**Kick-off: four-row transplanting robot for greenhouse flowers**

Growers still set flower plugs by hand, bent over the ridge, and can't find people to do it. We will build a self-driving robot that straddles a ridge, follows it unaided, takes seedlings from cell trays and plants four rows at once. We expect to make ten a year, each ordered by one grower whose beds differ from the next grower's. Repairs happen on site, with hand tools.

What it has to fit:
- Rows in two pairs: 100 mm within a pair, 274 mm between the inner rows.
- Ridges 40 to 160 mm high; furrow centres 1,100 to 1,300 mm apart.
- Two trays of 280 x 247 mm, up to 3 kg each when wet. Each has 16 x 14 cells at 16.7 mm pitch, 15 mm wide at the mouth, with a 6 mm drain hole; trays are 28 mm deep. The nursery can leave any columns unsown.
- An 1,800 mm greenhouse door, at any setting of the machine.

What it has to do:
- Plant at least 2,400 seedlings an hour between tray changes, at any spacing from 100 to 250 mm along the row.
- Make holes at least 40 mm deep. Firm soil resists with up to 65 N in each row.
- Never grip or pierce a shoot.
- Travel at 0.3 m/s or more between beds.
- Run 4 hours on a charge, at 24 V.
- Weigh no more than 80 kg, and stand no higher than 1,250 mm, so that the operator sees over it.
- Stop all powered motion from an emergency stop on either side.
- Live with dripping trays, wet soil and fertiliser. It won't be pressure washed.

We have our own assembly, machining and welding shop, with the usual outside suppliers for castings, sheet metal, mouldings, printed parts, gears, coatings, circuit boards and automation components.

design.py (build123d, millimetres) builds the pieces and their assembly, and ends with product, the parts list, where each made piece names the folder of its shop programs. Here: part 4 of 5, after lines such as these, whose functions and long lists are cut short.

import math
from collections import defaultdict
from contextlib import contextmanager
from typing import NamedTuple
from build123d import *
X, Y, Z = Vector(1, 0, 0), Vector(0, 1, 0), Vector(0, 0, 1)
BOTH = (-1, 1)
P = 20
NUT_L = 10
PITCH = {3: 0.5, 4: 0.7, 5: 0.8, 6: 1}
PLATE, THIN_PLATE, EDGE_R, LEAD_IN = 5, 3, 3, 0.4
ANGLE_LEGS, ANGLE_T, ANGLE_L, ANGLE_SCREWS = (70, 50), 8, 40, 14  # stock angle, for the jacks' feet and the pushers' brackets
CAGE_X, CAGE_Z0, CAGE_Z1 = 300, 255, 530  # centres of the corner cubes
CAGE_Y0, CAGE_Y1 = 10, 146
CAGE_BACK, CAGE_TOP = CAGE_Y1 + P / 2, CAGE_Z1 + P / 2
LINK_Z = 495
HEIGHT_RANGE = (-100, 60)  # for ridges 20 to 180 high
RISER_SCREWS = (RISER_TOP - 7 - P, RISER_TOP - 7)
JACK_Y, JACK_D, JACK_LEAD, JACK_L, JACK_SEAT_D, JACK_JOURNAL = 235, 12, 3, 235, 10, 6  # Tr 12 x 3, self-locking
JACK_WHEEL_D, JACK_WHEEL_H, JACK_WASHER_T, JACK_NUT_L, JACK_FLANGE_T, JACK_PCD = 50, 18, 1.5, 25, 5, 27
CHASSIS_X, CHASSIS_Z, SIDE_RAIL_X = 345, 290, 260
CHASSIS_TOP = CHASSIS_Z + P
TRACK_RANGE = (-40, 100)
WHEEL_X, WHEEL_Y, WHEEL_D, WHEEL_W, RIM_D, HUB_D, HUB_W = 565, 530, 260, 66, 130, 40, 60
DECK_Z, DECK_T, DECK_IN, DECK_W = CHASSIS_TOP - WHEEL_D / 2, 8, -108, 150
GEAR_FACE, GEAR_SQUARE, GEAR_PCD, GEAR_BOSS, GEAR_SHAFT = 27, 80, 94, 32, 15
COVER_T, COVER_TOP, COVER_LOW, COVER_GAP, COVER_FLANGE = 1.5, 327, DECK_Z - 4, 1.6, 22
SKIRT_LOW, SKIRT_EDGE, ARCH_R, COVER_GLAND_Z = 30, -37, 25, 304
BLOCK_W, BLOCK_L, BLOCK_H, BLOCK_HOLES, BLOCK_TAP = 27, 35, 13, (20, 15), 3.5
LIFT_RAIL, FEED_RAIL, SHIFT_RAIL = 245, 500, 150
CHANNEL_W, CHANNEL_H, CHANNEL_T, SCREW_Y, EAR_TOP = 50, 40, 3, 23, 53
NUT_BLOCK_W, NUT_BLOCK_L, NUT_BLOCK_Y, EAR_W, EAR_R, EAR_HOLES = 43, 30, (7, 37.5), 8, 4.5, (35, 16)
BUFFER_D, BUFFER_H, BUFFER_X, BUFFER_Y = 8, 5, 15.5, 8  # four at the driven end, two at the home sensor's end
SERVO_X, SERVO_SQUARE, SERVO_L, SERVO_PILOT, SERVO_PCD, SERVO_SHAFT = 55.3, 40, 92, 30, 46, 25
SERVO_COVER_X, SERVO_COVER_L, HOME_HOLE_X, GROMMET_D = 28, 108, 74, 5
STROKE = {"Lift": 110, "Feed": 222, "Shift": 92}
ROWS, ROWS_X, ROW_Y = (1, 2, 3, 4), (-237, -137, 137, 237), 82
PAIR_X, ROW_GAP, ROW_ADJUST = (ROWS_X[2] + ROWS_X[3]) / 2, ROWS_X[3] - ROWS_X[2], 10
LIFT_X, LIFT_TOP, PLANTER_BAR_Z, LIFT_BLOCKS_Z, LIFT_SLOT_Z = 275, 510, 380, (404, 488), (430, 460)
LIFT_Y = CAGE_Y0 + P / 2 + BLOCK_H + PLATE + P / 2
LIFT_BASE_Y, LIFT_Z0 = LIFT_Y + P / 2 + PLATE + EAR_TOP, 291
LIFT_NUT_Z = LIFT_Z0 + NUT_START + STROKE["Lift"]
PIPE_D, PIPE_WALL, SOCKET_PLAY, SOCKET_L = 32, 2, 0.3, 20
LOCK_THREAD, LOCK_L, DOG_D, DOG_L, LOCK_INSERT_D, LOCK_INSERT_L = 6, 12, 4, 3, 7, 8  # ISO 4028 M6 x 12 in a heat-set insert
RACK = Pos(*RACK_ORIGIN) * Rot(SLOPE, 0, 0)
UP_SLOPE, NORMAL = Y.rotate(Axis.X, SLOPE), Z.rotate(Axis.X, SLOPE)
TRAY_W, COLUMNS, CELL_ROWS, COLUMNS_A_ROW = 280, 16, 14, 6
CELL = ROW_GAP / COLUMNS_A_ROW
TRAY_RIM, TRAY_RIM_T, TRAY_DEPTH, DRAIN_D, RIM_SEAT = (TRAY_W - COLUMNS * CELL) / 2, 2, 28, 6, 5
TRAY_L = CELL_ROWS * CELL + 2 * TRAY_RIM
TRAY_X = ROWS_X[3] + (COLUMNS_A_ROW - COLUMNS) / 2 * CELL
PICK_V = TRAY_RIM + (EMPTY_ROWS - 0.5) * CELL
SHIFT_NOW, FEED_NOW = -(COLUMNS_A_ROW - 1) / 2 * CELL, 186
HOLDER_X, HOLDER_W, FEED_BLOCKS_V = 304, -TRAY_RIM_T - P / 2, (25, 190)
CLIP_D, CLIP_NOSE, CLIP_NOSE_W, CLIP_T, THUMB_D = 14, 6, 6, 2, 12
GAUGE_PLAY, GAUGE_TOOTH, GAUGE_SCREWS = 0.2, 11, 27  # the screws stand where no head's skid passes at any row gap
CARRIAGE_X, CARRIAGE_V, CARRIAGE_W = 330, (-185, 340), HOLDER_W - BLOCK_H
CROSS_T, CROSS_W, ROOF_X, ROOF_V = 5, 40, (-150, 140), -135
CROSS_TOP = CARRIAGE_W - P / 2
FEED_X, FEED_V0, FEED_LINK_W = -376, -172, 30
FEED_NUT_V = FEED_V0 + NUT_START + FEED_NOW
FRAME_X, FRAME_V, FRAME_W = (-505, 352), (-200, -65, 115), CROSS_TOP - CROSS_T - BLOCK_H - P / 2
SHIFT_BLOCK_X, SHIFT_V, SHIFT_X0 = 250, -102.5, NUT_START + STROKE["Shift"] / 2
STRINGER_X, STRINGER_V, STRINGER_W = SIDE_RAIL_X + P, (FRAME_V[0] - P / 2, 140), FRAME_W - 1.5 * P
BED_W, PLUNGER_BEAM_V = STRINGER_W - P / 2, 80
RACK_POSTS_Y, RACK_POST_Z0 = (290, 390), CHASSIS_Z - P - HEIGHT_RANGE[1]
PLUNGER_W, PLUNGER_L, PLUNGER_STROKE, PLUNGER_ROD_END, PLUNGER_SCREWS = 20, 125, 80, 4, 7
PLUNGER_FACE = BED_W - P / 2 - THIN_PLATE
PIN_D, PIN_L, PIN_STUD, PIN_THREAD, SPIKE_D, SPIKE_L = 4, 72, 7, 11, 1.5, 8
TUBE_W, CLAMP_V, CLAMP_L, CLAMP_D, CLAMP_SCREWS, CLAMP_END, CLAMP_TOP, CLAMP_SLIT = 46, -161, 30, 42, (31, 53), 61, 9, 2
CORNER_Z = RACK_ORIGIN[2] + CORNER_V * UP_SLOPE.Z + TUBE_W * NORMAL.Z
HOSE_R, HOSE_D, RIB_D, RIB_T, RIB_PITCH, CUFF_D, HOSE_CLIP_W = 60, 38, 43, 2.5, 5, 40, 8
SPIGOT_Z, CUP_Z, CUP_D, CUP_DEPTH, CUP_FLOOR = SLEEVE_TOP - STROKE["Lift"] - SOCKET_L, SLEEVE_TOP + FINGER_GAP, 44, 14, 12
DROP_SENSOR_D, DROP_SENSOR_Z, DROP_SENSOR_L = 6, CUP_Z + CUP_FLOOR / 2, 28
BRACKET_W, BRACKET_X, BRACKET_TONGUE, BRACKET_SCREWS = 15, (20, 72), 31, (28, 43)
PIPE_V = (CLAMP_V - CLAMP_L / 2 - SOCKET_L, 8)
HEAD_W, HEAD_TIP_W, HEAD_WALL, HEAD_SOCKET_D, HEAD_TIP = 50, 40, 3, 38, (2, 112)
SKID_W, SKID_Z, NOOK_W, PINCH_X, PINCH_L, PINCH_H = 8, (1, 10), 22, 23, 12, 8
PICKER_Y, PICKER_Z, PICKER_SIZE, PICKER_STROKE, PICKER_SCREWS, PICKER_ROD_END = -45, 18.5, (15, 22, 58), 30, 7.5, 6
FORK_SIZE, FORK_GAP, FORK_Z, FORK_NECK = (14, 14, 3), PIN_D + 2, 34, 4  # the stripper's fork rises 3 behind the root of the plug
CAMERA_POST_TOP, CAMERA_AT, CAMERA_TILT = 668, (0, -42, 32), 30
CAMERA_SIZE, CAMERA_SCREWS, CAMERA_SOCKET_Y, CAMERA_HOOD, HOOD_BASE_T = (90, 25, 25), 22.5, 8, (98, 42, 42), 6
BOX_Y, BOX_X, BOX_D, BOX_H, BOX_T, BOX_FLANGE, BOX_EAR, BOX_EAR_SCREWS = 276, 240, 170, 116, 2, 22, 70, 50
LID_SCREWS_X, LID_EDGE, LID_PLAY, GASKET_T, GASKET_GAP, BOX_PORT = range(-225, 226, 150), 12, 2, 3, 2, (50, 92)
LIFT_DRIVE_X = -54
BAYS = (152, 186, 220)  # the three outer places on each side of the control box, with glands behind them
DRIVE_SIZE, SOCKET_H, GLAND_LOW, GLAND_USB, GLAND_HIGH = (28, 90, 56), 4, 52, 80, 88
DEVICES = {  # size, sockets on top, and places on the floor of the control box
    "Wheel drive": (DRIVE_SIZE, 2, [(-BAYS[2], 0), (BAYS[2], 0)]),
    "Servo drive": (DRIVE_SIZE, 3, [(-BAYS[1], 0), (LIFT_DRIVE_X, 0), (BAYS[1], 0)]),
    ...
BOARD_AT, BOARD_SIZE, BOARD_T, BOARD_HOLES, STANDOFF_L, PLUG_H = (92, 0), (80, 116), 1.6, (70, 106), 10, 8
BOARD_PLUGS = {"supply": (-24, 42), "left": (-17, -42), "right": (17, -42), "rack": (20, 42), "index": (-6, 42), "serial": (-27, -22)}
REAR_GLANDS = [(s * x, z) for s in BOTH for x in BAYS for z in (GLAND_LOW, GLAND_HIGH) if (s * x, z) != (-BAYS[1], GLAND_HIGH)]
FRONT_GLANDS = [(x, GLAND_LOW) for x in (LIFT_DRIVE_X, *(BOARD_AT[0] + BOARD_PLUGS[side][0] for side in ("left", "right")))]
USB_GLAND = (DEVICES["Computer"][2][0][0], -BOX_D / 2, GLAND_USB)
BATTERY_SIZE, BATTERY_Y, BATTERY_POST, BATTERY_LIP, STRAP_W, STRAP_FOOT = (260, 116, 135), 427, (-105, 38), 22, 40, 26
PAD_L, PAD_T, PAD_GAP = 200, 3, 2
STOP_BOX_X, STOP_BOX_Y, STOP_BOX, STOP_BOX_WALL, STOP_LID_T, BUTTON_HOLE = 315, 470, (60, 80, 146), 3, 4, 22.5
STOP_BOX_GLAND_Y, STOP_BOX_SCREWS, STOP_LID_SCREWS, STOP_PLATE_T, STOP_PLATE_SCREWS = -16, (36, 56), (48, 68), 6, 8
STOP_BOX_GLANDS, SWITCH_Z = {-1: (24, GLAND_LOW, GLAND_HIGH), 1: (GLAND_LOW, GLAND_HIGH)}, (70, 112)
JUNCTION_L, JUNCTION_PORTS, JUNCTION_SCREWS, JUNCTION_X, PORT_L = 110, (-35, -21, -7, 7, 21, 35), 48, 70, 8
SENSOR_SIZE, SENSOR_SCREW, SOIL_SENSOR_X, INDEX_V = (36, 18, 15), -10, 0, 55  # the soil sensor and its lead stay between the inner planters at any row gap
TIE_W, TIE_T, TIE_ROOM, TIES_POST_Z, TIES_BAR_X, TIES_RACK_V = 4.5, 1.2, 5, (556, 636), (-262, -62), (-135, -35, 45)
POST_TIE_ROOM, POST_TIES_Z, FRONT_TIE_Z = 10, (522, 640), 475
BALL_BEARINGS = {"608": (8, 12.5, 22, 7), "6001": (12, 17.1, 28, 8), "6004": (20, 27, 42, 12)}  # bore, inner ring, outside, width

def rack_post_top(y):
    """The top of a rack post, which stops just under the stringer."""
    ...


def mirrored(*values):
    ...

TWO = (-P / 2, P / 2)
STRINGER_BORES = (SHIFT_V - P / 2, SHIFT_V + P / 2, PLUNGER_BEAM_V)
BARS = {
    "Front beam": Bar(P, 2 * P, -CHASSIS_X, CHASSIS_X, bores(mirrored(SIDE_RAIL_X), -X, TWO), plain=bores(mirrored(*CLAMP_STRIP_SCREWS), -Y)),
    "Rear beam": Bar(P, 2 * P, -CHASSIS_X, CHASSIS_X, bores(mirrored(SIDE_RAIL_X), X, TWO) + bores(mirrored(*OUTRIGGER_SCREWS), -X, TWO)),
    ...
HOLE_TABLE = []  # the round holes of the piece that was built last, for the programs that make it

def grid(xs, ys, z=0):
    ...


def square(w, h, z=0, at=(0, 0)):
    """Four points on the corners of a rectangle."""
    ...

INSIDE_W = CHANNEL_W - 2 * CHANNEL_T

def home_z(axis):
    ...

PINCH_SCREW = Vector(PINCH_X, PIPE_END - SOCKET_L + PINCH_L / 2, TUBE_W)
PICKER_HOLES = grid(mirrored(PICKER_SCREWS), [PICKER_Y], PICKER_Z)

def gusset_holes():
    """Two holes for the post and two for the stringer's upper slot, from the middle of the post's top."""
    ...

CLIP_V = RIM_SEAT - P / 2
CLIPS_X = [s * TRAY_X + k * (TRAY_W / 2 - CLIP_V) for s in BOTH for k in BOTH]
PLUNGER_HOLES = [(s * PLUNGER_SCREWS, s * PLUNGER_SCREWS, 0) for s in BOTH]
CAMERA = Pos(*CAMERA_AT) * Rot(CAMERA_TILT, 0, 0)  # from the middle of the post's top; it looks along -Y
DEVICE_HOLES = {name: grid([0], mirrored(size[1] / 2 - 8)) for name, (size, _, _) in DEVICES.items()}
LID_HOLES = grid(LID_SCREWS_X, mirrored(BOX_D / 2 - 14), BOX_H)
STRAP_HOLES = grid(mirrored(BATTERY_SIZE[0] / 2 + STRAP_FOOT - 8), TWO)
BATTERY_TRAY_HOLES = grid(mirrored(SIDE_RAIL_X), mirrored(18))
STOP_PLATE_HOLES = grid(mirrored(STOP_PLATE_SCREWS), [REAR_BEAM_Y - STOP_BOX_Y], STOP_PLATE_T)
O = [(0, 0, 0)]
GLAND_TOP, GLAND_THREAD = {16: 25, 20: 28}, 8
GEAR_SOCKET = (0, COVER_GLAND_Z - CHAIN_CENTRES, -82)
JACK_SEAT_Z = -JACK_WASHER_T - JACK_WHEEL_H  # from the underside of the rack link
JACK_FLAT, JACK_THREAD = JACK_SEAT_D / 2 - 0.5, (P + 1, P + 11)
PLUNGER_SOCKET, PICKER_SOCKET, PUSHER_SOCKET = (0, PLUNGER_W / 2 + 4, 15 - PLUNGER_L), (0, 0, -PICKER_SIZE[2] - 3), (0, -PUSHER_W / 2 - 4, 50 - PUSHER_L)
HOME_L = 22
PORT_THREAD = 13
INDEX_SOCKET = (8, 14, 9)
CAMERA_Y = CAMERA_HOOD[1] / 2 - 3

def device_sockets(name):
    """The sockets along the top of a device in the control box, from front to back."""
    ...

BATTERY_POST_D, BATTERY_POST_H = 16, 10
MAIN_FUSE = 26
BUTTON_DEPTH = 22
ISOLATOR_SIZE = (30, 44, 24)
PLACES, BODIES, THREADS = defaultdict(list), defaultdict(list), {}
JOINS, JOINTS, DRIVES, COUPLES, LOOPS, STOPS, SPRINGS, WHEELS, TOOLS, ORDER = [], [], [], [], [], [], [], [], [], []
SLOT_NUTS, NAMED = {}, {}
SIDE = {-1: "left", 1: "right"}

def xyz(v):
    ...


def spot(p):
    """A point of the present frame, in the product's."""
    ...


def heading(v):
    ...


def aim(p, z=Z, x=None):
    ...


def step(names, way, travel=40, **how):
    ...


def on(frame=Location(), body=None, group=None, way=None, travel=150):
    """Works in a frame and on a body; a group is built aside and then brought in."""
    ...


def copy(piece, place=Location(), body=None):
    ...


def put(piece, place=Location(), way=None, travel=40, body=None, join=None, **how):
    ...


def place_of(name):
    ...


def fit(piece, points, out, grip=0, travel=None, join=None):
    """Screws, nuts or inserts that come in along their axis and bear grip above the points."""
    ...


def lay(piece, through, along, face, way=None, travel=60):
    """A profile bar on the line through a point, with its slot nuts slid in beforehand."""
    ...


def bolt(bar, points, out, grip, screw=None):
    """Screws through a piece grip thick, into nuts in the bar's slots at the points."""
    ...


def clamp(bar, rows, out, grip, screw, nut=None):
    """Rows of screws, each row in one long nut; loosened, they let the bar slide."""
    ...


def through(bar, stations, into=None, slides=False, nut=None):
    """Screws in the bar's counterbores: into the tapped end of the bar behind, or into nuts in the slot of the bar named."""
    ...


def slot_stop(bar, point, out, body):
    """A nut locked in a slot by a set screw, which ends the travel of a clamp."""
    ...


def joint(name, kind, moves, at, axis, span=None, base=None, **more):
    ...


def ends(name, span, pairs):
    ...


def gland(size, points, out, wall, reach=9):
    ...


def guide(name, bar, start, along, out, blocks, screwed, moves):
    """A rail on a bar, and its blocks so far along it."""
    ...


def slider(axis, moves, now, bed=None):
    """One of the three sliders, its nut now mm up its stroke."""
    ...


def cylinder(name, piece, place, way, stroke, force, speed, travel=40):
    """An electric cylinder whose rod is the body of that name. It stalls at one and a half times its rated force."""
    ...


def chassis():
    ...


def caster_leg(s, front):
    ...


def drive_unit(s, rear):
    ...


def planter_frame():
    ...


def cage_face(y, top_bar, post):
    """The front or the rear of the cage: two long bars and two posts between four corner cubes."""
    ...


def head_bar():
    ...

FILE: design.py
def cage():
    NAMED["head bar"], _, posts = cage_face(CAGE_Y0, head_bar, "Cage front post")
    for s in BOTH:
        guide("Lift", posts[s], (s * CAGE_X, CAGE_Y0 + P / 2, CAGE_Z1 - P / 2), -Z, Y, [CAGE_Z1 - P / 2 - z for z in LIFT_BLOCKS_Z], (0, 3, 6, 9), "planter frame")
    with on(body="planter frame"):
        for s in BOTH:
            y = LIFT_Y - P / 2
            put("Lift block plate", aim((s * CAGE_X, y - PLATE * (s < 0), LIFT_BLOCKS_Z[0]), -Y * s, X * s), Y)
            fit("Cap screw M3x8", [(s * CAGE_X + x, y, z + dz) for z in LIFT_BLOCKS_Z for x, dz, _ in square(*BLOCK_HOLES)], Y)
        with on(group="planter frame", way=Y):
            sides = planter_frame()
        for s in BOTH:
            bolt(sides[s], [(s * LIFT_X, y, z) for z in LIFT_SLOT_Z], -Y, PLATE)
    corners = [(s * CAGE_X, z) for s in BOTH for z in (CAGE_Z0, CAGE_Z1)]
    for x, z in corners:
        lay("Cage short bar", (x, 0, z), Y, X, Y)
    fit("Countersunk screw M5x16", [(x, CAGE_Y0 + 6, z) for x, z in corners], -Y)
    with on(group="cage rear", way=Y):
        top, bottom, posts = cage_face(CAGE_Y1, lambda: lay("Cage long bar", (0, CAGE_Y1, CAGE_Z1), X, Y), "Cage rear post")
        links, stops = {}, {}
        for s in BOTH:
            links[s] = lay("Rack link", (s * CAGE_X, 0, LINK_Z), Y, X * s, Y)
            through(posts[s], [LINK_Z])
            stops[s] = slot_stop(posts[s], (s * CAGE_X, CAGE_BACK, RISER_SCREWS[0] - NUT_L - HEIGHT_RANGE[1]), Y, "cage")
            put("Junction", aim((s * JUNCTION_X, CAGE_Y1, CAGE_Z1 - P / 2), -Z, X), -Z)
            bolt(top, grid([s * JUNCTION_X + x for x in mirrored(JUNCTION_SCREWS)], [CAGE_Y1], CAGE_Z1 - P / 2), -Z, P)
        for x in ROWS_X:
            put("Tube bracket", Pos(x, CAGE_Y1 - P / 2, CAGE_Z1), -Y)
            bolt(top, grid([x + dx for dx in BRACKET_SCREWS], [CAGE_Y1 - P / 2], CAGE_Z1), -Y, PLATE)
        with on(group="lift slider", way=-Y):
            upright = lay("Lift upright", (0, LIFT_BASE_Y + P / 2, 0), Z, -Y)
            with on(aim((0, LIFT_BASE_Y, LIFT_Z0), Z, -X)):
                slider("Lift", "planter frame", STROKE["Lift"], upright)
        put("Distance sensor", aim((SOIL_SENSOR_X, CAGE_Y1, CAGE_Z0 - P / 2), -Z, X), -Z)
        bolt(bottom, [(SOIL_SENSOR_X + SENSOR_SCREW, CAGE_Y1, CAGE_Z0 - P / 2)], -Z, SENSOR_SIZE[2])
        through(upright, [CAGE_Z0], bottom)
        through(upright, [CAGE_Z1], top)
    fit("Countersunk screw M5x16", [(x, CAGE_Y1 - 6, z) for x, z in corners], Y)
    with on(body="planter frame"):
        fit("Button screw M4x12", [(x, LIFT_Y + P / 2, LIFT_NUT_Z + z) for x, z, _ in square(*EAR_HOLES)], -Y)
    return posts, links, stops

def plungers():
    beam, under = lay("Plunger beam", (0, PLUNGER_BEAM_V, BED_W), X, Y), BED_W - P / 2
    for row, x in zip(ROWS, ROWS_X):
        with on(Pos(x, PICK_V, PLUNGER_FACE)):
            with on(group=f"plunger {row}", way=-Z, travel=100):
                put("Plunger plate")
                cylinder(f"plunger {row}", "Plunger", Location(), -Z, PLUNGER_STROKE, 20, 150)
                fit("Cap screw M3x8", PLUNGER_HOLES, Z, THIN_PLATE)
                with on(body=f"plunger {row}", group=f"plunger pin {row}", way=Z, travel=40):
                    put("Plunger pin", aim((0, 0, PLUNGER_ROD_END + PIN_L + SPIKE_L), -Z))
                    put("Thin nut M4", Pos(0, 0, PLUNGER_ROD_END), -Z, 20)
            bolt(beam, grid(mirrored(8), [PLUNGER_BEAM_V - PICK_V], THIN_PLATE), -Z, THIN_PLATE)
    for s in BOTH:
        put("Distance sensor", aim((s * PAIR_X, PLUNGER_BEAM_V, under + P), Z, -X * s), Z)
        bolt(beam, [(s * (PAIR_X - SENSOR_SCREW), PLUNGER_BEAM_V, under + P)], Z, SENSOR_SIZE[2])
    put("Junction", aim((0, PLUNGER_BEAM_V, under), -Z, -X), -Z)
    bolt(beam, grid(mirrored(JUNCTION_SCREWS), [PLUNGER_BEAM_V], under), -Z, P)


HOLDER_ENDS = (Location(), Pos(0, TRAY_L) * Rot(0, 0, 180))


def holder():
    top = HOLDER_W + P / 2
    longs = [lay("Holder long bar", (0, RIM_SEAT - P / 2, HOLDER_W), X, -Y)]
    sides = {s: lay("Holder side bar", (s * HOLDER_X, 0, HOLDER_W), Y, X, Y) for s in BOTH}
    longs.append(lay("Holder long bar", (0, TRAY_L - RIM_SEAT + P / 2, HOLDER_W), X, Y, Y))
    for bar, end in zip(longs, HOLDER_ENDS):
        through(bar, mirrored(HOLDER_X))
        with on(end):
            put("Tray gauge", Pos(0, 0, top), Z)
            bolt(bar, grid(mirrored(GAUGE_SCREWS), [CLIP_V], top), Z, TRAY_RIM_T)
    for s in BOTH:
        for v in FEED_BLOCKS_V:
            put("Feed block plate", Pos(s * CARRIAGE_X, v, top) * Rot(0, 0, 90 - 90 * s), Z)
            bolt(sides[s], grid([s * HOLDER_X], [v + d for d in mirrored(6)], top), Z, THIN_PLATE)
    NAMED["holder"] = longs, sides


def carriage():
    under = CROSS_TOP - CROSS_T
    put("Lower cross plate", Pos(0, FRAME_V[1], under))
    put("Upper cross plate", Pos(0, FRAME_V[2], under), Y)
    with on(aim((FEED_X, FEED_V0, CROSS_TOP), Y, -X)):
        slider("Feed", "tray holder", FEED_NOW)
    sides = {}
    for s in BOTH:
        sides[s] = lay("Carriage side bar", (s * CARRIAGE_X, 0, CARRIAGE_W), Y, X * s, Z)
        bolt(sides[s], grid([s * CARRIAGE_X], [v + d for v in FRAME_V[1:] for d in TWO], CROSS_TOP), -Z, CROSS_T)
        start = CARRIAGE_V[0] + 2
        guide("Feed", sides[s], (s * CARRIAGE_X, start, CARRIAGE_W + P / 2), Y, Z, [v - start for v in FEED_BLOCKS_V], (0, 5, 10, 13, 19), "tray holder")
    top_bar = lay("Carriage top bar", (0, CARRIAGE_V[1] - P / 2, CARRIAGE_W - P), X, -Z, -Z)
    for s in BOTH:
        through(top_bar, [s * CARRIAGE_X], sides[s])
    put("Index sensor", aim((CARRIAGE_X + P / 2, INDEX_V, CARRIAGE_W), X, Y), X)
    bolt(sides[1], [(CARRIAGE_X + P / 2, INDEX_V, CARRIAGE_W)], X, PLATE)
    with on(body="tray holder"):
        with on(group="tray holder", way=Z):
            holder()
        top = HOLDER_W + P / 2
        fit("Cap screw M3x6", [p for s in BOTH for v in FEED_BLOCKS_V for p in square(*BLOCK_HOLES, top, (s * CARRIAGE_X, v))], Z, THIN_PLATE)
        put("Feed link", Pos(FEED_X, FEED_NUT_V, CROSS_TOP + EAR_TOP), Z)
        fit("Button screw M4x10", square(*EAR_HOLES, CROSS_TOP + EAR_TOP, (FEED_X, FEED_NUT_V)), Z, THIN_PLATE)
        bolt(NAMED["holder"][1][-1], grid([-HOLDER_X], [FEED_NUT_V + d for d in mirrored(7)], top), Z, THIN_PLATE)


def rack():
    stringers = {-1: lay("Left stringer", (-STRINGER_X, 0, STRINGER_W), Y, -X)}
    with on(group="shift slider", way=X):
        bed = lay("Shift bed", (0, SHIFT_V, BED_W), X, Z)
        with on(aim((SHIFT_X0, SHIFT_V, BED_W + P / 2), -X, -Y)):
            slider("Shift", "carriage", STROKE["Shift"] / 2 - SHIFT_NOW, bed)
    with on(group="plungers", way=X):
        plungers()
    stringers[1] = lay("Right stringer", (STRINGER_X, 0, STRINGER_W), Y, X, X)
    for s in BOTH:
        through(stringers[s], STRINGER_BORES)
    crosses = []
    for v in FRAME_V:
        crosses.append(lay("Rack cross bar", (0, v, FRAME_W), X, Z, Z))
        for s in BOTH:
            through(crosses[-1], [s * STRINGER_X], stringers[s])
    for s, x in zip(BOTH, FRAME_X):
        NAMED["rack side"] = lay("Rack side bar", (x, 0, FRAME_W), Y, X * s, X * s)
        through(NAMED["rack side"], FRAME_V)
    NAMED["rack top"] = crosses[2]
    for v, bar in zip(FRAME_V[1:], crosses[1:]):
        for s in BOTH:
            guide("Shift", bar, (s * (SHIFT_BLOCK_X - SHIFT_RAIL / 2), v, FRAME_W + P / 2), X * s, Z, [SHIFT_RAIL / 2 + s * SHIFT_NOW], (0, 2, 5), "carriage")
    with on(Pos(SHIFT_NOW, 0, 0), "carriage"):
        with on(group="carriage", way=Z):
            carriage()
        fit("Cap screw M3x8", [p for x in mirrored(SHIFT_BLOCK_X) for v in FRAME_V[1:] for p in square(*BLOCK_HOLES[::-1], CROSS_TOP, (x, v))], Z)
        fit("Button screw M4x12", square(*EAR_HOLES[::-1], CROSS_TOP, (0, SHIFT_V)), Z)
    return stringers


def trays():
    longs, _ = NAMED["holder"]
    NAMED["trays"] = {s: put("Tray", Pos(s * TRAY_X, 0, 0), Z) for s in BOTH}
    for bar, end in zip(longs, HOLDER_ENDS):
        with on(end):
            for k, x in enumerate(CLIPS_X):
                put("Tray clip", Pos(x, CLIP_V, 0) * Rot(0, 0, 90 * (k % 2)), Z, 15)
            bolt(bar, grid(CLIPS_X, [CLIP_V], -TRAY_RIM_T), Z, TRAY_RIM_T + CLIP_T, "Thumb screw M5x10")
    TOOLS.append({"on": longs[0], "at": spot((0, TRAY_L / 2, 0)), "payload_kg": 6})


def seedlings():
    for s, tray in NAMED["trays"].items():
        put("Seedlings", Pos(s * TRAY_X + (s > 0) * (COLUMNS - 2 * COLUMNS_A_ROW) * CELL, 0, 0), join=(tray, "rests"), path=[heading(Z * TRAY_DEPTH), heading((0, 60, 100))])


def tube(row, x):
    picker, inward = f"picker {row}", X * (-1 if x > 0 else 1)
    with on(group=f"tube {row}", way=Z, travel=200):
        spigot = put("Spigot", aim((x, ROW_Y, SPIGOT_Z), Z, inward))
        put("Drop sensor", aim(Vector(x, ROW_Y, DROP_SENSOR_Z) + inward * PIPE_D / 2, inward), inward, join=(spigot, "glue"))  # with silicone, so that it can be pulled out
        hose = put("Hose", Pos(x, ROW_Y, CORNER_Z), Z, join=(spigot, "glue"))
        with on(RACK * Pos(x, 0, 0)):
            put("Hose clip", aim((0, PIPE_V[0] + (SOCKET_L - HOSE_CLIP_W) / 2, TUBE_W), Y, Z), Y, join=(hose, "clamp"))
            drop = put("Drop pipe", aim((0, PIPE_V[0], TUBE_W), Y), Y, join=(hose, "press"))
            put("Tube clamp", Pos(0, CLAMP_V, TUBE_W), Y, 210, join=(drop, "clamp"))
            with on(Pos(0, PICK_V, 0)):
                with on(group=f"head {row}", way=Y):
                    head = put("Head", join=(drop, "clamp"))
                    fit("Insert M4", [PINCH_SCREW], -Z, PINCH_H, join=(head, "press"))
                    cylinder(picker, "Picker", aim((0, PICKER_Y, PICKER_Z), Y, Z), -Y, PICKER_STROKE, 12, 80)
                    fit("Button screw M3x8", PICKER_HOLES, Y, HEAD_WALL)
                    with on(Pos(0, PICKER_Y + PICKER_ROD_END, 0), picker):
                        put("Stripper", way=Y, travel=60)
                        fit("Button screw M3x10", [(0, 0, PICKER_Z)], Y, FORK_SIZE[2] + 1)
                fit("Cap screw M4x16", [PINCH_SCREW], Z, PINCH_H)  # tightened with the plunger's pin standing in the stripper's fork, which lines the head up
    with on(RACK * Pos(x, CLAMP_V, TUBE_W)):
        fit("Cap screw M4x45", grid(CLAMP_SCREWS, [0], CLAMP_TOP), Z)


def jack(s, rail):
    """The two jacks carry cage and rack. With the four screws on the risers eased, they wind them to the height of the ridge."""
    name, face, top = f"{SIDE[s]} jack", s * (SIDE_RAIL_X + P / 2 - CAGE_X), CHASSIS_Z + P / 2 + ANGLE_SCREWS
    link = Pos(0, 0, LINK_Z - P / 2)
    with on(Pos(s * CAGE_X, JACK_Y, 0)):
        put("Jack foot", aim((face, -s * ANGLE_L / 2, top), Y * s, X * s), X * s)
        bolt(rail, [(face, y, CHASSIS_Z + z) for y in TWO for z in TWO], X * s, ANGLE_T)
        pair = [copy("Jack screw", link, name), copy("Jack nut", Pos(0, 0, top))]
        step(pair, Z, 100)
        fit("Button screw M4x12", grid([0], mirrored(JACK_PCD / 2), top), Z, JACK_FLANGE_T)
        with on(link, name):
            put("Hand wheel", Pos(0, 0, JACK_SEAT_Z), Z, 60)
            fit("Set screw M4x4", [(JACK_FLAT, 0, JACK_SEAT_Z + 4.5)], X, 4)
            put("Thrust washer", Pos(0, 0, -JACK_WASHER_T), Z, body="cage")
            joint(name, "hinge", name, (0, 0, 0), Z, base="cage")
    COUPLES.append({"follows": name, "drive": "height", "ratio": 360 / JACK_LEAD, "between": pair, "unit": True})


def controls(rear, rails):
    with on(Pos(0, BATTERY_Y, CHASSIS_TOP)):
        with on(group="battery tray", way=Z):
            tray = put("Battery tray")
            fit("Clinch nut M4", STRAP_HOLES, -Z, join=(tray, "press"))
        for s in BOTH:
            bolt(rails[s], [p for p in BATTERY_TRAY_HOLES if p[0] * s > 0], Z, BOX_T)
        battery = put("Battery", Pos(0, 0, BOX_T), Z, 150)
        with on(Pos(0, 0, BOX_T), group="battery strap", way=Z):
            strap = put("Battery strap")
            put("Battery pad", Pos(0, 0, BATTERY_SIZE[2] + PAD_GAP), -Z, 150, join=(strap, "glue"))
        fit("Button screw M4x8", STRAP_HOLES, Z, 2 * BOX_T)
        put("Main fuse", Pos(*BATTERY_POST, BOX_T + BATTERY_SIZE[2]), Z, join=(battery, "clamp"))
    with on(Pos(0, BOX_Y, CHASSIS_TOP)):
        with on(group="control box", way=Z):
            box = put("Control box")
            fit("Clinch nut M4", [(x, y, z - BOX_T) for x, y, z in LID_HOLES], -Z, travel=8, join=(box, "press"))
            feet = square(*BOARD_HOLES, 0, BOARD_AT)
            fit("Standoff", feet, Z, join=(box, "press"))
            for s in BOTH:
                put("Box end", aim((s * BOX_X - PLATE * (s > 0), 0, 0), X, Y), X * s, join=(box, "weld"))
            gland(16, [(x, BOX_D / 2, z) for x, z in REAR_GLANDS], Y, BOX_T, BOX_D / 2)
            gland(16, [(x, -BOX_D / 2, z) for x, z in FRONT_GLANDS], -Y, BOX_T, BOX_D / 2)
            gland(20, [USB_GLAND], -Y, BOX_T, BOX_D / 2)
            for name, (_, _, places) in DEVICES.items():
                for x, y in places:
                    put(name, Pos(x, y, BOX_T) * Rot(0, 0, 180 * (x == LIFT_DRIVE_X)), Z, 130)
                    fit("Button screw M4x6", [(x, y + p[1], 0) for p in DEVICE_HOLES[name]], -Z)
            put("Picker board", Pos(*BOARD_AT, STANDOFF_L), Z, 130)
            fit("Button screw M3x6", feet, Z, STANDOFF_L + BOARD_T)
            put("Lid gasket", Pos(0, 0, BOX_H), Z, join=(box, "glue"))
        for s in BOTH:
            bolt(rails[s], grid([s * SIDE_RAIL_X], mirrored(BOX_EAR_SCREWS)), Z, BOX_T)
        for s, piece in zip(BOTH, ("Antenna", "Vent")):
            fit(piece, [(s * BOX_X, *BOX_PORT)], X * s)
            fit("Gland nut M12", [(s * BOX_X, *BOX_PORT)], -X * s, PLATE, 12)
        put("Control lid", Pos(0, 0, BOX_H + GASKET_GAP), Z)
        fit("Button screw M4x10", LID_HOLES, Z, GASKET_GAP + BOX_T)
    w, d, h = STOP_BOX
    for s in BOTH:
        with on(Pos(s * STOP_BOX_X, STOP_BOX_Y, CHASSIS_TOP)):
            put("Stop plate", way=Z)
            bolt(rear, [(x, y, 0) for x, y, _ in STOP_PLATE_HOLES], Z, STOP_PLATE_T, "Countersunk screw M5x12")
            put(f"{SIDE[s].capitalize()} stop box", way=Z)
            fit("Button screw M4x8", square(*STOP_BOX_SCREWS, STOP_PLATE_T), Z, STOP_BOX_WALL)
            for piece, z in zip(("Isolator", "Release button") if s < 0 else ("Reset button", "Start button"), SWITCH_Z):
                if piece == "Isolator":
                    put(piece, aim((0, d / 2 - STOP_BOX_WALL, z), Y, X), path=[[0, -30, 0], [0, 0, h]])
                    fit("Button nut", [(0, d / 2, z)], Y, travel=30)
                else:
                    fit(piece, [(0, d / 2, z)], Y)
                    fit("Button nut", [(0, d / 2, z)], -Y, STOP_BOX_WALL, BUTTON_DEPTH)
            gland(16, [(-s * w / 2, STOP_BOX_GLAND_Y, z) for z in STOP_BOX_GLANDS[s]], -X * s, STOP_BOX_WALL)
            with on(Pos(0, 0, h), group=f"{SIDE[s]} stop button", way=Z):
                put("Stop lid", Pos(0, 0, -STOP_LID_T))
                fit("Stop button", O, Z)
                fit("Button nut", O, -Z, STOP_LID_T)
            fit("Button screw M3x10", square(*STOP_LID_SCREWS, h), Z)


def lay_out():
    front, rear, rails = chassis()
    for s in BOTH:
        caster_leg(s, front)
        drive_unit(s, rear)
        jack(s, rails[s])
    controls(rear, rails)
    with on(body="cage", group="cage", way=Z, travel=350):
        posts, links, stops = cage()
    nuts = {s: clamp(posts[s], [[(s * CAGE_X, CAGE_BACK, z) for z in RISER_SCREWS]], Y, PLATE, "Button screw M5x10") for s in BOTH}
    joint("height", "slide", "cage", (0, CAGE_BACK, RISER_SCREWS[0]), Z, HEIGHT_RANGE, holds_by=[posts[1], NAMED["riser"]])
    ends("height", HEIGHT_RANGE, ([links[1], NAMED["riser"]], [stops[1], nuts[1][0]]))
    uprights = {}
    for s in BOTH:
        with on(Pos(s * CAGE_X, JACK_Y, LINK_Z + P / 2), "cage"):
            put("Thrust washer", way=Z, travel=15)
            put("Lock nut M6", Pos(0, 0, JACK_WASHER_T + 0.1), Z, 15, f"{SIDE[s]} jack")
        for piece, y in zip(("Rack front post", "Rack rear post"), RACK_POSTS_Y):
            with on(body="cage"):
                uprights[s, y] = lay(piece, (s * STRINGER_X, y, 0), Z, X, Z, 300)
            through(rails[s], [y], uprights[s, y], True, "Slot slider")
        with on(body="cage"):
            through(links[s], RACK_POSTS_Y[:1], uprights[s, RACK_POSTS_Y[0]])
    with on(body="cage"):
        with on(RACK, group="rack", way=UP_SLOPE, travel=400):
            stringers = rack()
        on_post, on_slope = gusset_holes()
        for (s, y), post in uprights.items():
            with on(Pos(s * (STRINGER_X + P / 2), y, rack_post_top(y))):
                put("Gusset", aim((-PLATE * (s < 0), 0, 0), X, Y), X * s)
                bolt(post, on_post, X * s, PLATE)
                bolt(stringers[s], on_slope, X * s, PLATE)
        with on(RACK * Pos(SHIFT_NOW, 0, 0), "tray holder"):
            trays()
        for row, x in zip(ROWS, ROWS_X):
            tube(row, x)
        with on(RACK * Pos(SHIFT_NOW, 0, 0), "tray holder"):
            seedlings()
        with on(Pos(0, CAGE_Y0, CAMERA_POST_TOP)):
            with on(group="camera", way=Z):
                put("Camera hood")
                with on(CAMERA):
                    put("Camera", Pos(0, CAMERA_Y, 0), -Y, 50)
                    fit("Button screw M3x6", grid(mirrored(CAMERA_SCREWS), [CAMERA_Y]), Y, 3)
            fit("Button screw M5x14", grid(TWO, [0]), Z, HOOD_BASE_T)
        ties = [("Wide cable tie", Pos(0, CAGE_Y0, z), "camera post") for z in TIES_POST_Z]
        ties += [("Cable tie", aim((x, CAGE_Y0, CAGE_Z1), X, -Z), "head bar") for x in TIES_BAR_X]
        ties += [("Cable tie", RACK * aim((FRAME_X[1], v, FRAME_W), Y, -X), "rack side") for v in TIES_RACK_V]
        for piece, place, bar in ties:
            put(piece, place, join=(NAMED[bar], "tie"), in_place="tied")
        for (s, y), post in uprights.items():
            for z in POST_TIES_Z if y == RACK_POSTS_Y[1] else [FRONT_TIE_Z] * (s > 0):
                put("Post cable tie", aim((s * STRINGER_X, y, z), Z, Y * s), join=(post, "tie"), in_place="tied")


def with_slot_nuts(steps):
    """The order, with each bar's nuts slid in from its end before the bar is fitted."""
    out = []
    for item in steps:
        bar = item.get("put", [None])[0]
        if "group" in item:
            item = {**item, "steps": with_slot_nuts(item["steps"])}
        elif SLOT_NUTS.get(bar):
            axis, spec = Plane(place_of(bar)).z_dir, BARS[bar.rpartition("-")[0]]
            nuts = sorted(SLOT_NUTS[bar], key=lambda n: place_of(n).position.dot(axis))
            out.append({"group": f"{bar} with nuts", "steps": [{"put": [bar]}, {"put": nuts, "from": xyz(axis), "travel": round(spec.end - spec.start + NUT_L)}]})
            item = {**item, "put": [f"@{bar} with nuts"]}
        out.append(item)
    return out


def copies(piece, shape):
    """The copies of a piece that has just been built; its tapped holes are kept for the parts list."""
    THREADS[piece] = [{"male": False, "d": h["d"], "pitch": h.get("pitch", PITCH[h["d"]]), "from": xyz(h["at"]), "to": xyz(h["at"] + h["way"] * h["depth"])} for h in HOLE_TABLE if h.get("tap")]
    HOLE_TABLE.clear()
    return [place * shape for place in PLACES[piece]]


# ---------------------------------------------------------------- cables

CABLES = []
BOX = Pos(0, BOX_Y, CHASSIS_TOP)
REAR_TIP = BOX_Y + BOX_D / 2 + GLAND_TOP[16]
LOW_Z, USB_Z, HIGH_Z = [CHASSIS_TOP + z for z in (GLAND_LOW, GLAND_USB, GLAND_HIGH)]
TIED_X = STRINGER_X - (P + POST_TIE_ROOM) / 2  # down the rack's posts
LOOP_Z = LOW_Z - 56  # loops that give the cage its height range


def seen_from(frame, *points):
    return [(frame * Pos(Vector(p))).position for p in points]


def cable(d, *way, finish="black rubber"):
    """A cable through corners, which are rounded to five diameters where there is room. A name sets the body for the corners after it."""
    bodies, corners = [], []
    for item in way:
        if isinstance(item, str):
            body = item
        else:
            bodies.append(body)
            corners.append(Vector(item))
    legs = [b - a for a, b in zip(corners, corners[1:])]
    ways = [leg.normalized() for leg in legs]
    turns = [0, *(math.tan(math.radians(a.get_angle(b)) / 2) for a, b in zip(ways, ways[1:])), 0]
    room = [leg.length / max(a + b, 1e-9) for leg, a, b in zip(legs, turns, turns[1:])]
    points = []
    for k, (body, corner) in enumerate(zip(bodies, corners)):
        before, after = max(k - 1, 0), min(k, len(legs) - 1)
        reach = turns[k] * min(5 * d, room[before], room[after])
        for p, along in ((corner - ways[before] * reach, ways[before]), (corner + ways[after] * reach, ways[after])):
            if not points or (p - Vector(points[-1][1])).length > 0.5:
                points.append([body, xyz(p), xyz(along)])
    CABLES.append({"d": d, "finish": finish, "through": points})


def socket(name, k, which=0):
    x, y = DEVICES[name][2][which]
    return seen_from(BOX * Pos(x, y, BOX_T), device_sockets(name)[k])[0]


def rear_socket(name, which=0):
    """The socket in the end of a device; that of the lift's drive faces the front."""
    (_, length, _), _, places = DEVICES[name]
    x, y = places[which]
    return seen_from(BOX, (x, y + (length / 2 + SOCKET_H) * (-1 if x == LIFT_DRIVE_X else 1), GLAND_LOW))[0]


def board_plug(name):
    return seen_from(BOX * Pos(*BOARD_AT, STANDOFF_L), (*BOARD_PLUGS[name], BOARD_T + PLUG_H))[0]


def over(p, z=HIGH_Z):
    """Down onto a socket that faces up."""
    return [(p.X, p.Y, z), p]


def rear_gland(x, z):
    return [(x, REAR_TIP, z), (x, REAR_TIP - GLAND_TOP[16] - GLAND_THREAD, z)]


def front_gland(x, z=LOW_Z, size=16):
    return [(x, BOX_Y - BOX_D / 2 - GLAND_TOP[size], z), (x, BOX_Y - BOX_D / 2 + GLAND_THREAD, z)]


def link(d, a, b, level, finish="black rubber"):
    """From socket to socket inside the control box, so high above its floor."""
    cable(d, "chassis", *over(a, CHASSIS_TOP + level)[::-1], *over(b, CHASSIS_TOP + level), finish=finish)


def supply_cables():
    top, x, y = CHASSIS_TOP + BOX_T + BATTERY_SIZE[2], -BAYS[0], STOP_BOX_Y + STOP_BOX_GLAND_Y
    (front, back), minus, plus = [BATTERY_Y + d for d in mirrored(BATTERY_POST[1])], top + BATTERY_POST_H / 2, top + MAIN_FUSE - 8
    wall, button_z = STOP_BOX_Y + STOP_BOX[1] / 2, CHASSIS_TOP + STOP_BOX[2] - BUTTON_DEPTH
    studs, terminals, (lower, upper) = wall - STOP_BOX_WALL - ISOLATOR_SIZE[2], wall - BUTTON_DEPTH, [CHASSIS_TOP + z for z in SWITCH_Z]

    def side_gland(s, z):
        return [(s * (STOP_BOX_X - STOP_BOX[0] / 2 + d), y, z) for d in (GLAND_THREAD, -GLAND_TOP[16])]

    def from_isolator(z):
        return ["chassis", (-STOP_BOX_X, studs, z), (-STOP_BOX_X, y, z), *side_gland(-1, z)]

    cable(7, *from_isolator(HIGH_Z), (-BAYS[1], y, HIGH_Z), (-BAYS[1], back, plus), (BATTERY_POST[0] - MAIN_FUSE / 2, back, plus), finish="red rubber")
    cable(7, *from_isolator(LOW_Z), (x, y, LOW_Z), *rear_gland(x, LOW_Z), rear_socket("Fuse holder"), finish="red rubber")
    cable(7, "chassis", (BATTERY_POST[0] - BATTERY_POST_D / 2, front, minus), (x, front, minus), (x, BATTERY_Y + 8, minus), (x, BATTERY_Y + 8, HIGH_Z), *rear_gland(x, HIGH_Z),
          (x, BOX_Y + 68, HIGH_Z), (x, BOX_Y + 50, HIGH_Z + 10), *over(socket("Busbar", 8), HIGH_Z + 10))
    x, z, lane = -STOP_BOX_X, CHASSIS_TOP + STOP_BOX_GLANDS[-1][0], -BAYS[2] - 26
    cable(3, "chassis", (x, terminals, upper), (x, STOP_BOX_Y + 6, upper), (x, STOP_BOX_Y + 6, button_z))
    cable(4, "chassis", (x, STOP_BOX_Y, button_z), (x, STOP_BOX_Y, button_z - 14), (x - 19, y, button_z - 14), (x - 19, y, z), *side_gland(-1, z), (lane, y, z), (lane, REAR_TIP + 20, z), (lane, REAR_TIP + 20, HIGH_Z),
          (-BAYS[2], REAR_TIP + 20, HIGH_Z), *rear_gland(-BAYS[2], HIGH_Z), (-BAYS[2], BOX_Y + 64, HIGH_Z), (-BAYS[1], BOX_Y + 58, HIGH_Z + 23), (BOARD_AT[0], BOX_Y + 58, HIGH_Z + 23),
          *over(socket("Safety relay", 4), HIGH_Z + 23), finish="yellow rubber")
    x = STOP_BOX_X
    cable(3, "chassis", *[(x + 6, terminals - d, z) for d, z in ((0, upper), (10, upper), (10, lower), (0, lower))])
    cable(4, "chassis", (x, STOP_BOX_Y, button_z), (x, STOP_BOX_Y, button_z - 12), (x, y, HIGH_Z), *side_gland(1, HIGH_Z), (BAYS[0], y, HIGH_Z), *rear_gland(BAYS[0], HIGH_Z), *over(socket("Safety relay", 5)), finish="yellow rubber")
    cable(4, "chassis", (x, terminals, lower), (x, terminals - 12, lower), (x, y, LOW_Z), *side_gland(1, LOW_Z), (BAYS[0], y, LOW_Z), *rear_gland(BAYS[0], LOW_Z), rear_socket("Safety relay"))


def box_cables():
    link(7, socket("Fuse holder", 1), socket("Contactor", 2), 85, "red rubber")
    link(7, socket("Contactor", 1), socket("Busbar", 6), 90, "red rubber")
    link(8, socket("Busbar", 1), socket("Servo drive", 1), 100)
    link(8, socket("Busbar", 2), socket("Servo drive", 0, 1), 102)
    link(8, socket("Busbar", 4), socket("Servo drive", 1, 2), 98)
    link(7, socket("Busbar", 7), socket("Wheel drive", 1), 88)
    link(7, socket("Busbar", 3), socket("Wheel drive", 0, 1), 85)
    link(6, socket("Busbar", 0), socket("Converter", 0), 100)
    link(7, socket("Converter", 1), board_plug("supply"), 66)
    link(3, socket("Fuse holder", 0), socket("Computer", 5), 89, "red rubber")
    link(3, socket("Busbar", 5), socket("Computer", 1), 71)
    link(5, socket("Computer", 2), socket("Safety relay", 2), 84)
    link(4, socket("Safety relay", 1), socket("Precharge", 0), 82)
    link(3, socket("Precharge", 1), socket("Contactor", 0), 78)
    link(4, socket("Safety relay", 0), socket("Servo drive", 0, 2), 77, "green rubber")
    link(4, socket("Servo drive", 2, 2), socket("Wheel drive", 1, 1), 104, "green rubber")
    link(4, socket("Safety relay", 3), socket("Servo drive", 1, 1), 109, "green rubber")
    link(4, socket("Servo drive", 2, 1), socket("Servo drive", 0), 107, "green rubber")
    link(4, socket("Servo drive", 2), socket("Wheel drive", 0), 104, "green rubber")
    link(3, socket("Computer", 4), board_plug("serial"), 113, "grey rubber")
    y, z = BOX_Y + BOX_PORT[0], CHASSIS_TOP + BOX_PORT[1]
    cable(3, "chassis", (PORT_THREAD - BOX_X, y, z), (2 * P - BOX_X, y, z), *over(socket("Computer", 3), z))


def from_servo(axis):
    """The lead of the home sensor, and the start of the servo's cable as far as the tip of its gland."""
    frame, body = NAMED[axis.lower()]
    cable(2, body, *seen_from(frame, (INSIDE_W / 2 - 1 + HOME_L, SCREW_Y, home_z(axis)), (HOME_HOLE_X, SCREW_Y, home_z(axis)), (HOME_HOLE_X, SCREW_Y, SERVO_L)), finish="grey rubber")
    return [body, *seen_from(frame, (SERVO_X, SCREW_Y, SERVO_L), (SERVO_X, SCREW_Y, SERVO_COVER_L + GLAND_TOP[16]))]


def motor_cables():
    for which, s in enumerate(BOTH):
        frame, body = NAMED[f"{SIDE[s]} drive"]
        x, tip, z = s * BAYS[2], DECK_IN - COVER_T - GLAND_TOP[16], CHASSIS_TOP + 32
        slack = x - s * 0.7 * TRACK_RANGE[1]
        cable(8, body, *seen_from(frame, (GEAR_FACE + GEAR_SOCKET[2], 0, COVER_GLAND_Z), (tip, 0, COVER_GLAND_Z), (tip - 25, 0, COVER_GLAND_Z)),
              "chassis", (s * STOP_BOX_X, WHEEL_Y + 25, z), (slack, WHEEL_Y + 25, z), (slack, WHEEL_Y - 25, z), (x, WHEEL_Y - 25, z), (x, BATTERY_Y + 20, z), (x, BATTERY_Y - 15, LOW_Z), *rear_gland(x, LOW_Z), rear_socket("Wheel drive", which))
    start, x, y = from_servo("Lift"), LIFT_DRIVE_X, CAGE_Y1 - 8
    top = start[-1] + Z * 28
    cable(9, *start, top, (x - 3 * P, y, top.Z), "chassis", (x - 3 * P, y, LOOP_Z), (x, y, LOOP_Z), (x, y, LOW_Z), *front_gland(x), rear_socket("Servo drive", 1))
    start, back, y = from_servo("Shift"), STRINGER_W - P - 10, RACK_POSTS_Y[0]
    x, v, lane = start[-1].X - 30, SHIFT_V - SERVO_X, REAR_TIP + 50
    way = seen_from(RACK, (x, v, BED_W + P / 2 + SCREW_Y), (x, v, back - 10))
    cable(9, *start, *way, (TIED_X, y, way[-1].Z), (TIED_X, y, HIGH_Z + 28), "chassis", (TIED_X - 10, y + 60, HIGH_Z + 28), (TIED_X - 14, lane, HIGH_Z + 28), (TIED_X - 14, lane, LOW_Z),
          (BAYS[1], lane, LOW_Z), *rear_gland(BAYS[1], LOW_Z), rear_socket("Servo drive", 2))
    start, v, y = from_servo("Feed"), FEED_V0 + SERVO_COVER_L + GLAND_TOP[16] + 30, RACK_POSTS_Y[1]
    way = seen_from(RACK, (start[-1].X, v, CROSS_TOP + SCREW_Y), (start[-1].X, v, back), (-TIED_X, v, back))
    cable(9, *start, *way[:2], "cage", way[2], (-TIED_X, y, POST_TIES_Z[1] + 30), (-TIED_X, y, LINK_Z), "chassis", (14 - TIED_X, lane, HIGH_Z + 40), (14 - TIED_X, lane, LOW_Z),
          (-BAYS[1], lane, LOW_Z), *rear_gland(-BAYS[1], LOW_Z), rear_socket("Servo drive"))

def cage_cables():
    """From the heads, the drop sensors, the pushers and the soil sensor to the two junctions, and from these to the board. The junctions' sockets face into the cage, so the plugs clear the control box at every height."""
    z, under, mouth = CAGE_Z1 - P, CAGE_Z1 - 1.5 * P - PORT_L, CAGE_Y1 - P / 2 - PORT_L

    def into(s, k, y, from_z):
        port = s * (JUNCTION_X + JUNCTION_PORTS[k])
        return [(port, y, from_z), (port, y, z), (port, mouth, z)]

    for row, x in zip(ROWS, ROWS_X):
        s, outer = (1 if x > 0 else -1), abs(x) > PAIR_X
        end, lane = x - s * (PIPE_D / 2 + DROP_SENSOR_L), ROW_Y + CUP_D / 2 + 4
        way = [(end - s * 10, ROW_Y, DROP_SENSOR_Z), (end - s * 10, lane, CAGE_Z1), *into(s, 4, lane, CAGE_Z1)] if outer else into(s, 3, ROW_Y, DROP_SENSOR_Z)
        cable(3, "cage", (end, ROW_Y, DROP_SENSOR_Z), *way)
        down, level = seen_from(RACK, (x, PIPE_V[0] - 28 + 8 * outer, PICKER_Z))[0], CAGE_Z1 - 1
        cable(3, "cage", *seen_from(NAMED[f"picker {row}"][0], PICKER_SOCKET), down, (x, down.Y, level), *into(s, 2 - outer, down.Y, level))
    for s in BOTH:
        plug = seen_from(NAMED[f"{SIDE[s]} beaks"][0], PUSHER_SOCKET)[0]
        x, y, low, level = s * (PAIR_X + 40), CAGE_Y1 + 2, plug.Z - STROKE["Lift"], z - 26
        ends = into(s, 5, mouth - 14, level)
        cable(4, "planter frame", plug, (plug.X, y, plug.Z), (plug.X, y, low), "cage", (x, y, low), (x, y, level), (ends[0][0], y, level), *ends)
    x, y, low = SOIL_SENSOR_X + SENSOR_SIZE[0] / 2 + 4, mouth - 14, CAGE_Z0 - P / 2 - SENSOR_SIZE[2] / 2
    ends = into(1, 0, y, low)
    cable(3, "cage", (x, CAGE_Y1, low), (ends[0][0], CAGE_Y1, low), *ends)
    left, right, y = board_plug("left"), board_plug("right"), CAGE_Y1 - 2
    for s, plug, turn in ((-1, left, left.X - 2 * P), (1, right, right.X + 2 * P)):
        cable(6, "cage", (s * JUNCTION_X, CAGE_Y1, under), (s * JUNCTION_X, CAGE_Y1, under - 22), (turn, y, under - 45), "chassis", (turn, y, LOOP_Z), (plug.X, y, LOOP_Z), (plug.X, y, LOW_Z), *front_gland(plug.X), *over(plug, LOW_Z))
    y, x, behind, computer = CAGE_Y0 + P / 2 + TIE_ROOM / 2, P / 2 + 3 - CAGE_X, CAGE_BACK + 3, socket("Computer", 0)
    cable(4, "cage", *seen_from(Pos(0, CAGE_Y0, CAMERA_POST_TOP) * CAMERA, (-CAMERA_SIZE[0] / 2, CAMERA_SOCKET_Y, 0), (-CAMERA_HOOD[0] / 2 - 22, CAMERA_SOCKET_Y, 0)),
          (-2 * P, y, CAMERA_POST_TOP - 8), (0, y, CAMERA_POST_TOP - 8), (0, y, CAGE_Z1), (x, y, CAGE_Z1), (x, CAGE_Y1 - P, CAGE_Z1), (x, CAGE_Y1 - P, under - P), (x, behind, under - P),
          "chassis", (computer.X, behind, under - P), (computer.X, CAGE_Y1, USB_Z), *front_gland(computer.X, USB_Z, 20), *over(computer, USB_Z))


def rack_cables():
    """From the plungers and the tray sensors to the junction on their beam, and from the feed's index sensor round the right end of the rack."""
    w, face = BED_W - P, PLUNGER_BEAM_V + P / 2 + PORT_L

    def into(s, k, x, from_w):
        port, v = s * JUNCTION_PORTS[k], face + 10 + 3.5 * (5 - k)
        return seen_from(RACK, (x, v, from_w), (x, v, w), (port, v, w), (port, face, w))

    for row, x in zip(ROWS, ROWS_X):
        cable(3, "cage", *seen_from(NAMED[f"plunger {row}"][0], PLUNGER_SOCKET), *into(1 if x > 0 else -1, 3 if abs(x) > PAIR_X else 5, x, PLUNGER_FACE + PLUNGER_SOCKET[2]))
    for s in BOTH:
        x, top = s * (PAIR_X - SENSOR_SIZE[0] / 2 - 4), BED_W + P / 2 + SENSOR_SIZE[2] / 2
        cable(3, "cage", *seen_from(RACK, (x, PLUNGER_BEAM_V, top), (x - s * 12, PLUNGER_BEAM_V, top)), *into(s, 4, x - s * 12, top))
    back, y = w - P / 2 - PORT_L, RACK_POSTS_Y[1]
    way = seen_from(RACK, (0, PLUNGER_BEAM_V, back), (0, PLUNGER_BEAM_V, back - 20), (TIED_X, PLUNGER_BEAM_V, back - 20))
    cable(6, "cage", *way, (TIED_X, y, POST_TIES_Z[1] + 30), (TIED_X, y, LINK_Z), "chassis", (TIED_X, REAR_TIP + 38, HIGH_Z + 50), (TIED_X, REAR_TIP + 38, HIGH_Z), (BAYS[1], REAR_TIP + 38, HIGH_Z),
          *rear_gland(BAYS[1], HIGH_Z), (BAYS[1], BOX_Y + 56, HIGH_Z), *over(board_plug("rack"), HIGH_Z + 20))
    plug = Vector(SHIFT_NOW + CARRIAGE_X + P / 2 + INDEX_SOCKET[2], INDEX_V + INDEX_SOCKET[0], CARRIAGE_W + INDEX_SOCKET[1])
    x, w, v, lane = FRAME_X[1], FRAME_W + P / 2 + TIE_ROOM / 2, FRAME_V[0] + P, TIED_X - 18
    way = seen_from(RACK, (x, plug.Y + 22, w), (x, v, w), (x - 1.5 * P, v, w), (x - 1.5 * P, v, STRINGER_W - 1.5 * P), (lane, v, STRINGER_W - 1.5 * P))
    cable(4, "carriage", *seen_from(RACK, plug, plug + Y * 22), "cage", *way, "chassis", (lane, way[-1].Y, HIGH_Z + 40), (BAYS[2], REAR_TIP + 16, HIGH_Z + 40), (BAYS[2], REAR_TIP + 16, HIGH_Z),
          *rear_gland(BAYS[2], HIGH_Z), (BAYS[2], BOX_Y + 60, HIGH_Z), (BAYS[1], BOX_Y + 62, HIGH_Z - 14), (BOARD_AT[0] + P, BOX_Y + 62, HIGH_Z - 14), *over(board_plug("index"), HIGH_Z - 14))


def cables():
    for harness in (supply_cables, box_cables, motor_cables, cage_cables, rack_cables):
        harness()
    return CABLES


# ---------------------------------------------------------------- parts list

PROFILE, SHEET, BLOCK, STAINLESS = "aluminium 6063-T6", "aluminium 5052-H32", "aluminium 6061-T6", "stainless steel 304"
CREAM, PALE, BLACK = "#e9e4c4 plastic", "#e4e5e7 plastic", "#17171a plastic"
MADE = [  # material, finish, pieces
    (PROFILE, "aluminium", [*BARS, "Lift channel", "Feed channel", "Shift channel", "Jack foot", "Pusher bracket"]),
    (BLOCK, "aluminium", ["Platform plate", "Clamp strip", "Riser", "Stop plate", "Deck", "Wheel leg", "Motor plate", "Bearing block", "Tail block", "Nut block", "Head plate", "Lift block plate", "Lift link", "Yoke",
                          "Gusset", "Lower cross plate", "Upper cross plate", "Feed block plate", "Plunger plate"]),
    (SHEET, "aluminium", ["Lift strip", "Feed strip", "Shift strip", "Feed link", "Tray gauge", "Battery tray", "Battery strap"]),
    ("mild steel S235", "#a4a5a8 paint", ["Drive cover", "Drive face A", "Drive face B"]),
    (SHEET, "#c9cbcd paint", ["Control box", "Box end", "Control lid"]),
    (STAINLESS, "stainless steel", ["Axle", "Axle spacer", "Inner jaw", "Outer jaw", "Inner hinge pin", "Outer hinge pin", "Push rod", "Beak spring", "Plunger pin", "Tube bracket"]),
    ("PA12", CREAM, ["Sleeve", "Sleeve foot", "Spigot"]),
    ("PA12", PALE, ["Belt case", "Servo cover", "Tray clip"]),
    ("PA12", "#d8e6ee plastic", ["Tube clamp"]),
    ("PA12", BLACK, ["Head", "Stripper", "Camera hood", "Beak collar", "Chain guard A", "Chain guard B"]),
    ("PVC", "#7d838f plastic", ["Drop pipe"]),
    ("PVC", "#4b5563 plastic", ["Planter pipe"]),
    ("foam", "black rubber", ["Lid gasket"]),  # closed-cell EPDM
    ("FR4", "green", ["Picker board"]),
]
STANDARD = {"Cap screw": "ISO4762", "Button screw": "ISO7380", "Countersunk screw": "ISO10642", "Set screw": "ISO4026"}
CATALOGUE = {
    "Caster bolt": "ISO4017 M12x95", "Lock nut M12": "ISO7040 M12", "Lock nut M6": "ISO7040 M6", "Thin nut M4": "ISO4035 M4", "Thin nut M6": "ISO4035 M6",
    "Gland M16": "GLAND M16", "Gland nut M12": "ISO4035 M12x1.5", "Gland nut M16": "ISO4035 M16x1.5", "Clinch nut M4": "CLINCH M4",
    "Standoff": f"STANDOFF M3x{STANDOFF_L}", "Insert M3": "INSERT M3x5", "Insert M4": "INSERT M4x6", "Insert M5": "INSERT M5x6", "Insert M6": f"INSERT M6x{LOCK_INSERT_L}",
    "Washer M6": "ISO7089 M6", "E-clip": "DIN6799 3.2", "Buffer": f"FOOT {BUFFER_D}x{BUFFER_H}",
    **{f"Bearing {size} {ring}": f"BEARING {size}" for size in BALL_BEARINGS for ring in ("inner", "outer")},  # with rubber seals, 2RS
}
UNITS = {  # what is bought: its pieces, each with material, finish and grams
    "slot nut M5 for a 6 mm slot": {"Slot nut M5": ("steel", "zinc steel", 2.5)},
    "slot nut M3 for a 6 mm slot": {"Slot nut M3": ("steel", "zinc steel", 3)},
    "long slot nut, two M5 threads 20 apart": {"Long slot nut 20": ("steel", "zinc steel", 9)},
    "long slot nut, four M5 threads over 120": {"Long slot nut 120": ("steel", "zinc steel", 40)},
    "sliding block for a 6 mm slot, bronze, two M5 threads 20 apart": {"Slot slider": ("bronze", "bronze", 10)},
    "lead screw Tr 12 x 3, stainless, with machined end and bronze flange nut": {"Jack screw": ("stainless steel", "stainless steel", 175), "Jack nut": ("bronze", "bronze", 60)},
    "fluted hand wheel 50, 10 mm bore with set screw thread": {"Hand wheel": ("aluminium", "aluminium", 40)},
    "thrust washer 6 x 18 x 1.5, bronze": {"Thrust washer": ("bronze", "bronze", 3)},
    "dowel pin 6 m6 x 20 with puller thread, ISO 8735": {"Dowel": ("stainless steel", "steel", 4)},
    "shaft seal 12 x 18 x 3, NBR": {"Shaft seal": ("rubber NBR", "black rubber", 0.6)},
    "shaft seal 12 x 22 x 6, NBR": {"Tail seal": ("rubber NBR", "black rubber", 2)},
    "cable grommet for a 5 mm hole": {"Grommet": ("rubber", "black rubber", 0.1)},
    "split cable gland M20 x 1.5 with a slit insert for cables of 4 to 5 mm": {"Gland M20": ("PA6", "grey plastic", 12)},
    "gland lock nut M20 x 1.5, DIN 46319": {"Gland nut M20": ("PA6", "grey plastic", 2)},
    "corrugated polyurethane hose, 32 bore, 100 long with one cuff": {"Hose": ("TPU", CREAM, 40)},
    "nylon ratchet hose clip 40": {"Hose clip": ("PA6", CREAM, 2)},
    "self-locking shaft nut M8 x 1": {"Lock nut M8": ("steel", "blackened steel", 4)},
    "centre-grooved pin 4 x 24, hardened stainless, to ISO 8742": {"Drive pin": ("stainless steel", "stainless steel", 2.4)},
    "three-way corner cube with locating lugs, 20 series": {"Corner cube": ("aluminium", "aluminium", 11)},
    "end cap 20 x 20": {"Post cap": ("PA6", PALE, 1.5)},
    "set screw M6 x 12 with dog point, stainless, to ISO 4028": {"Dog point screw M6x12": ("stainless steel", "stainless steel", 1.7)},
    "knurled thumb screw M5 x 10": {"Thumb screw M5x10": ("stainless steel", "stainless steel", 6)},
    "cable tie 4.5 x 150": {"Cable tie": ("PA6", BLACK, 1)},
    "releasable cable tie 4.5 x 150": {"Post cable tie": ("PA6", BLACK, 1)},
    "cable tie 4.5 x 200": {"Wide cable tie": ("PA6", BLACK, 1)},
    "swivel castor head for a 180 mm wheel, 100 kg, sealed": {"Caster plate": ("steel", "zinc steel", 520), "Caster fork": ("steel", "zinc steel", 620)},
    "pneumatic castor wheel 180 x 54": {"Caster rim": ("steel", "zinc steel", 380), "Caster tyre": ("rubber", "#37322f rubber", 520)},
    "spacer 12 x 16 x 11.5": {"Caster spacer": ("steel", "zinc steel", 8)},
    "spacer 12 x 16 x 34": {"Caster inner spacer": ("steel", "zinc steel", 23)},
    "pneumatic drive wheel 260 x 66, 20 mm keyed hub": {"Drive rim": ("steel", "zinc steel", 950), "Drive tyre": ("rubber", "#37322f rubber", 1050)},
    "parallel key DIN 6885 A 6 x 6 x 70": {"Axle key": ("steel", "steel", 19)},
    "sprocket 06B, 24 teeth, 20 mm keyed bore": {"Wheel sprocket": ("steel", "blackened steel", 230)},
    "sprocket 06B, 12 teeth, 15 mm keyed bore": {"Motor sprocket": ("steel", "blackened steel", 70)},
    "roller chain 06B, 70 links with connecting link": {"Chain": ("steel", "blackened steel", 270)},
    "brushless gear motor 24 V 100 W, 50:1, with power-off brake and encoder": {"Gearmotor": ("aluminium", "dark grey paint", 2500), "Gearmotor shaft": ("steel", "steel", 220)},
    "linear guide MGN12, stainless, with wipers": {"Lift rail": ("stainless steel", "steel", 160), "Feed rail": ("stainless steel", "steel", 325), "Shift rail": ("stainless steel", "steel", 98),
                                                   "Rail block": ("stainless steel", "blackened steel", 34)},
    "ball screw 12 x 10, stainless, with machined ends and wipers on the nut": {"Lift ball screw": ("stainless steel", "steel", 165), "Feed ball screw": ("stainless steel", "steel", 260),
                                                                                "Shift ball screw": ("stainless steel", "steel", 150), "Ball nut": ("stainless steel", "steel", 140)},
    "servo motor 24 V 100 W, 0.32 N m, 40 mm flange, with power-off brake and absolute encoder": {"Servo": ("aluminium", "black paint", 540), "Servo rotor": ("steel", "steel", 110)},
    "timing pulley HTD 3M, 30 teeth, 8 mm bore": {"Screw pulley": ("aluminium", "aluminium", 20)},
    "timing pulley HTD 3M, 20 teeth, one flange, 8 mm bore": {"Servo pulley": ("aluminium", "aluminium", 9)},
    "timing belt HTD 186-3M-9": {"Belt": ("rubber", "black rubber", 5)},
    "linear servo actuator 12 V 0.6 A, 80 mm, 20 N, sealed, reports its position on RS-485": {"Plunger case": ("PA6-GF30", BLACK, 68), "Plunger rod": ("aluminium", "aluminium", 13)},
    "linear servo actuator 12 V 0.3 A, 30 mm, 12 N, sealed, reports its position on RS-485": {"Picker case": ("PA6-GF30", BLACK, 34), "Picker rod": ("aluminium", "aluminium", 5)},
    "electric cylinder 12 V 1.8 A, 6 mm, 450 N, sealed, reports its position on RS-485": {"Pusher case": ("aluminium", "aluminium", 400), "Pusher rod": ("stainless steel", "steel", 20)},
    "inductive home sensor M5 x 0.5, 24 V, range 1.5 mm": {"Home sensor": ("stainless steel", "steel", 5)},
    "photoelectric drop sensor 6 mm, 12 V, range 20 mm": {"Drop sensor": ("stainless steel", "steel", 5)},
    "optical distance sensor 12 V": {"Distance sensor": ("ABS", BLACK, 18)},
    "inductive sensor 12 V, range 2.5 mm": {"Index sensor": ("ABS", BLACK, 6)},
    "junction block, six keyed M8 sockets, IP67": {"Junction": ("PA6", "dark grey plastic", 70)},
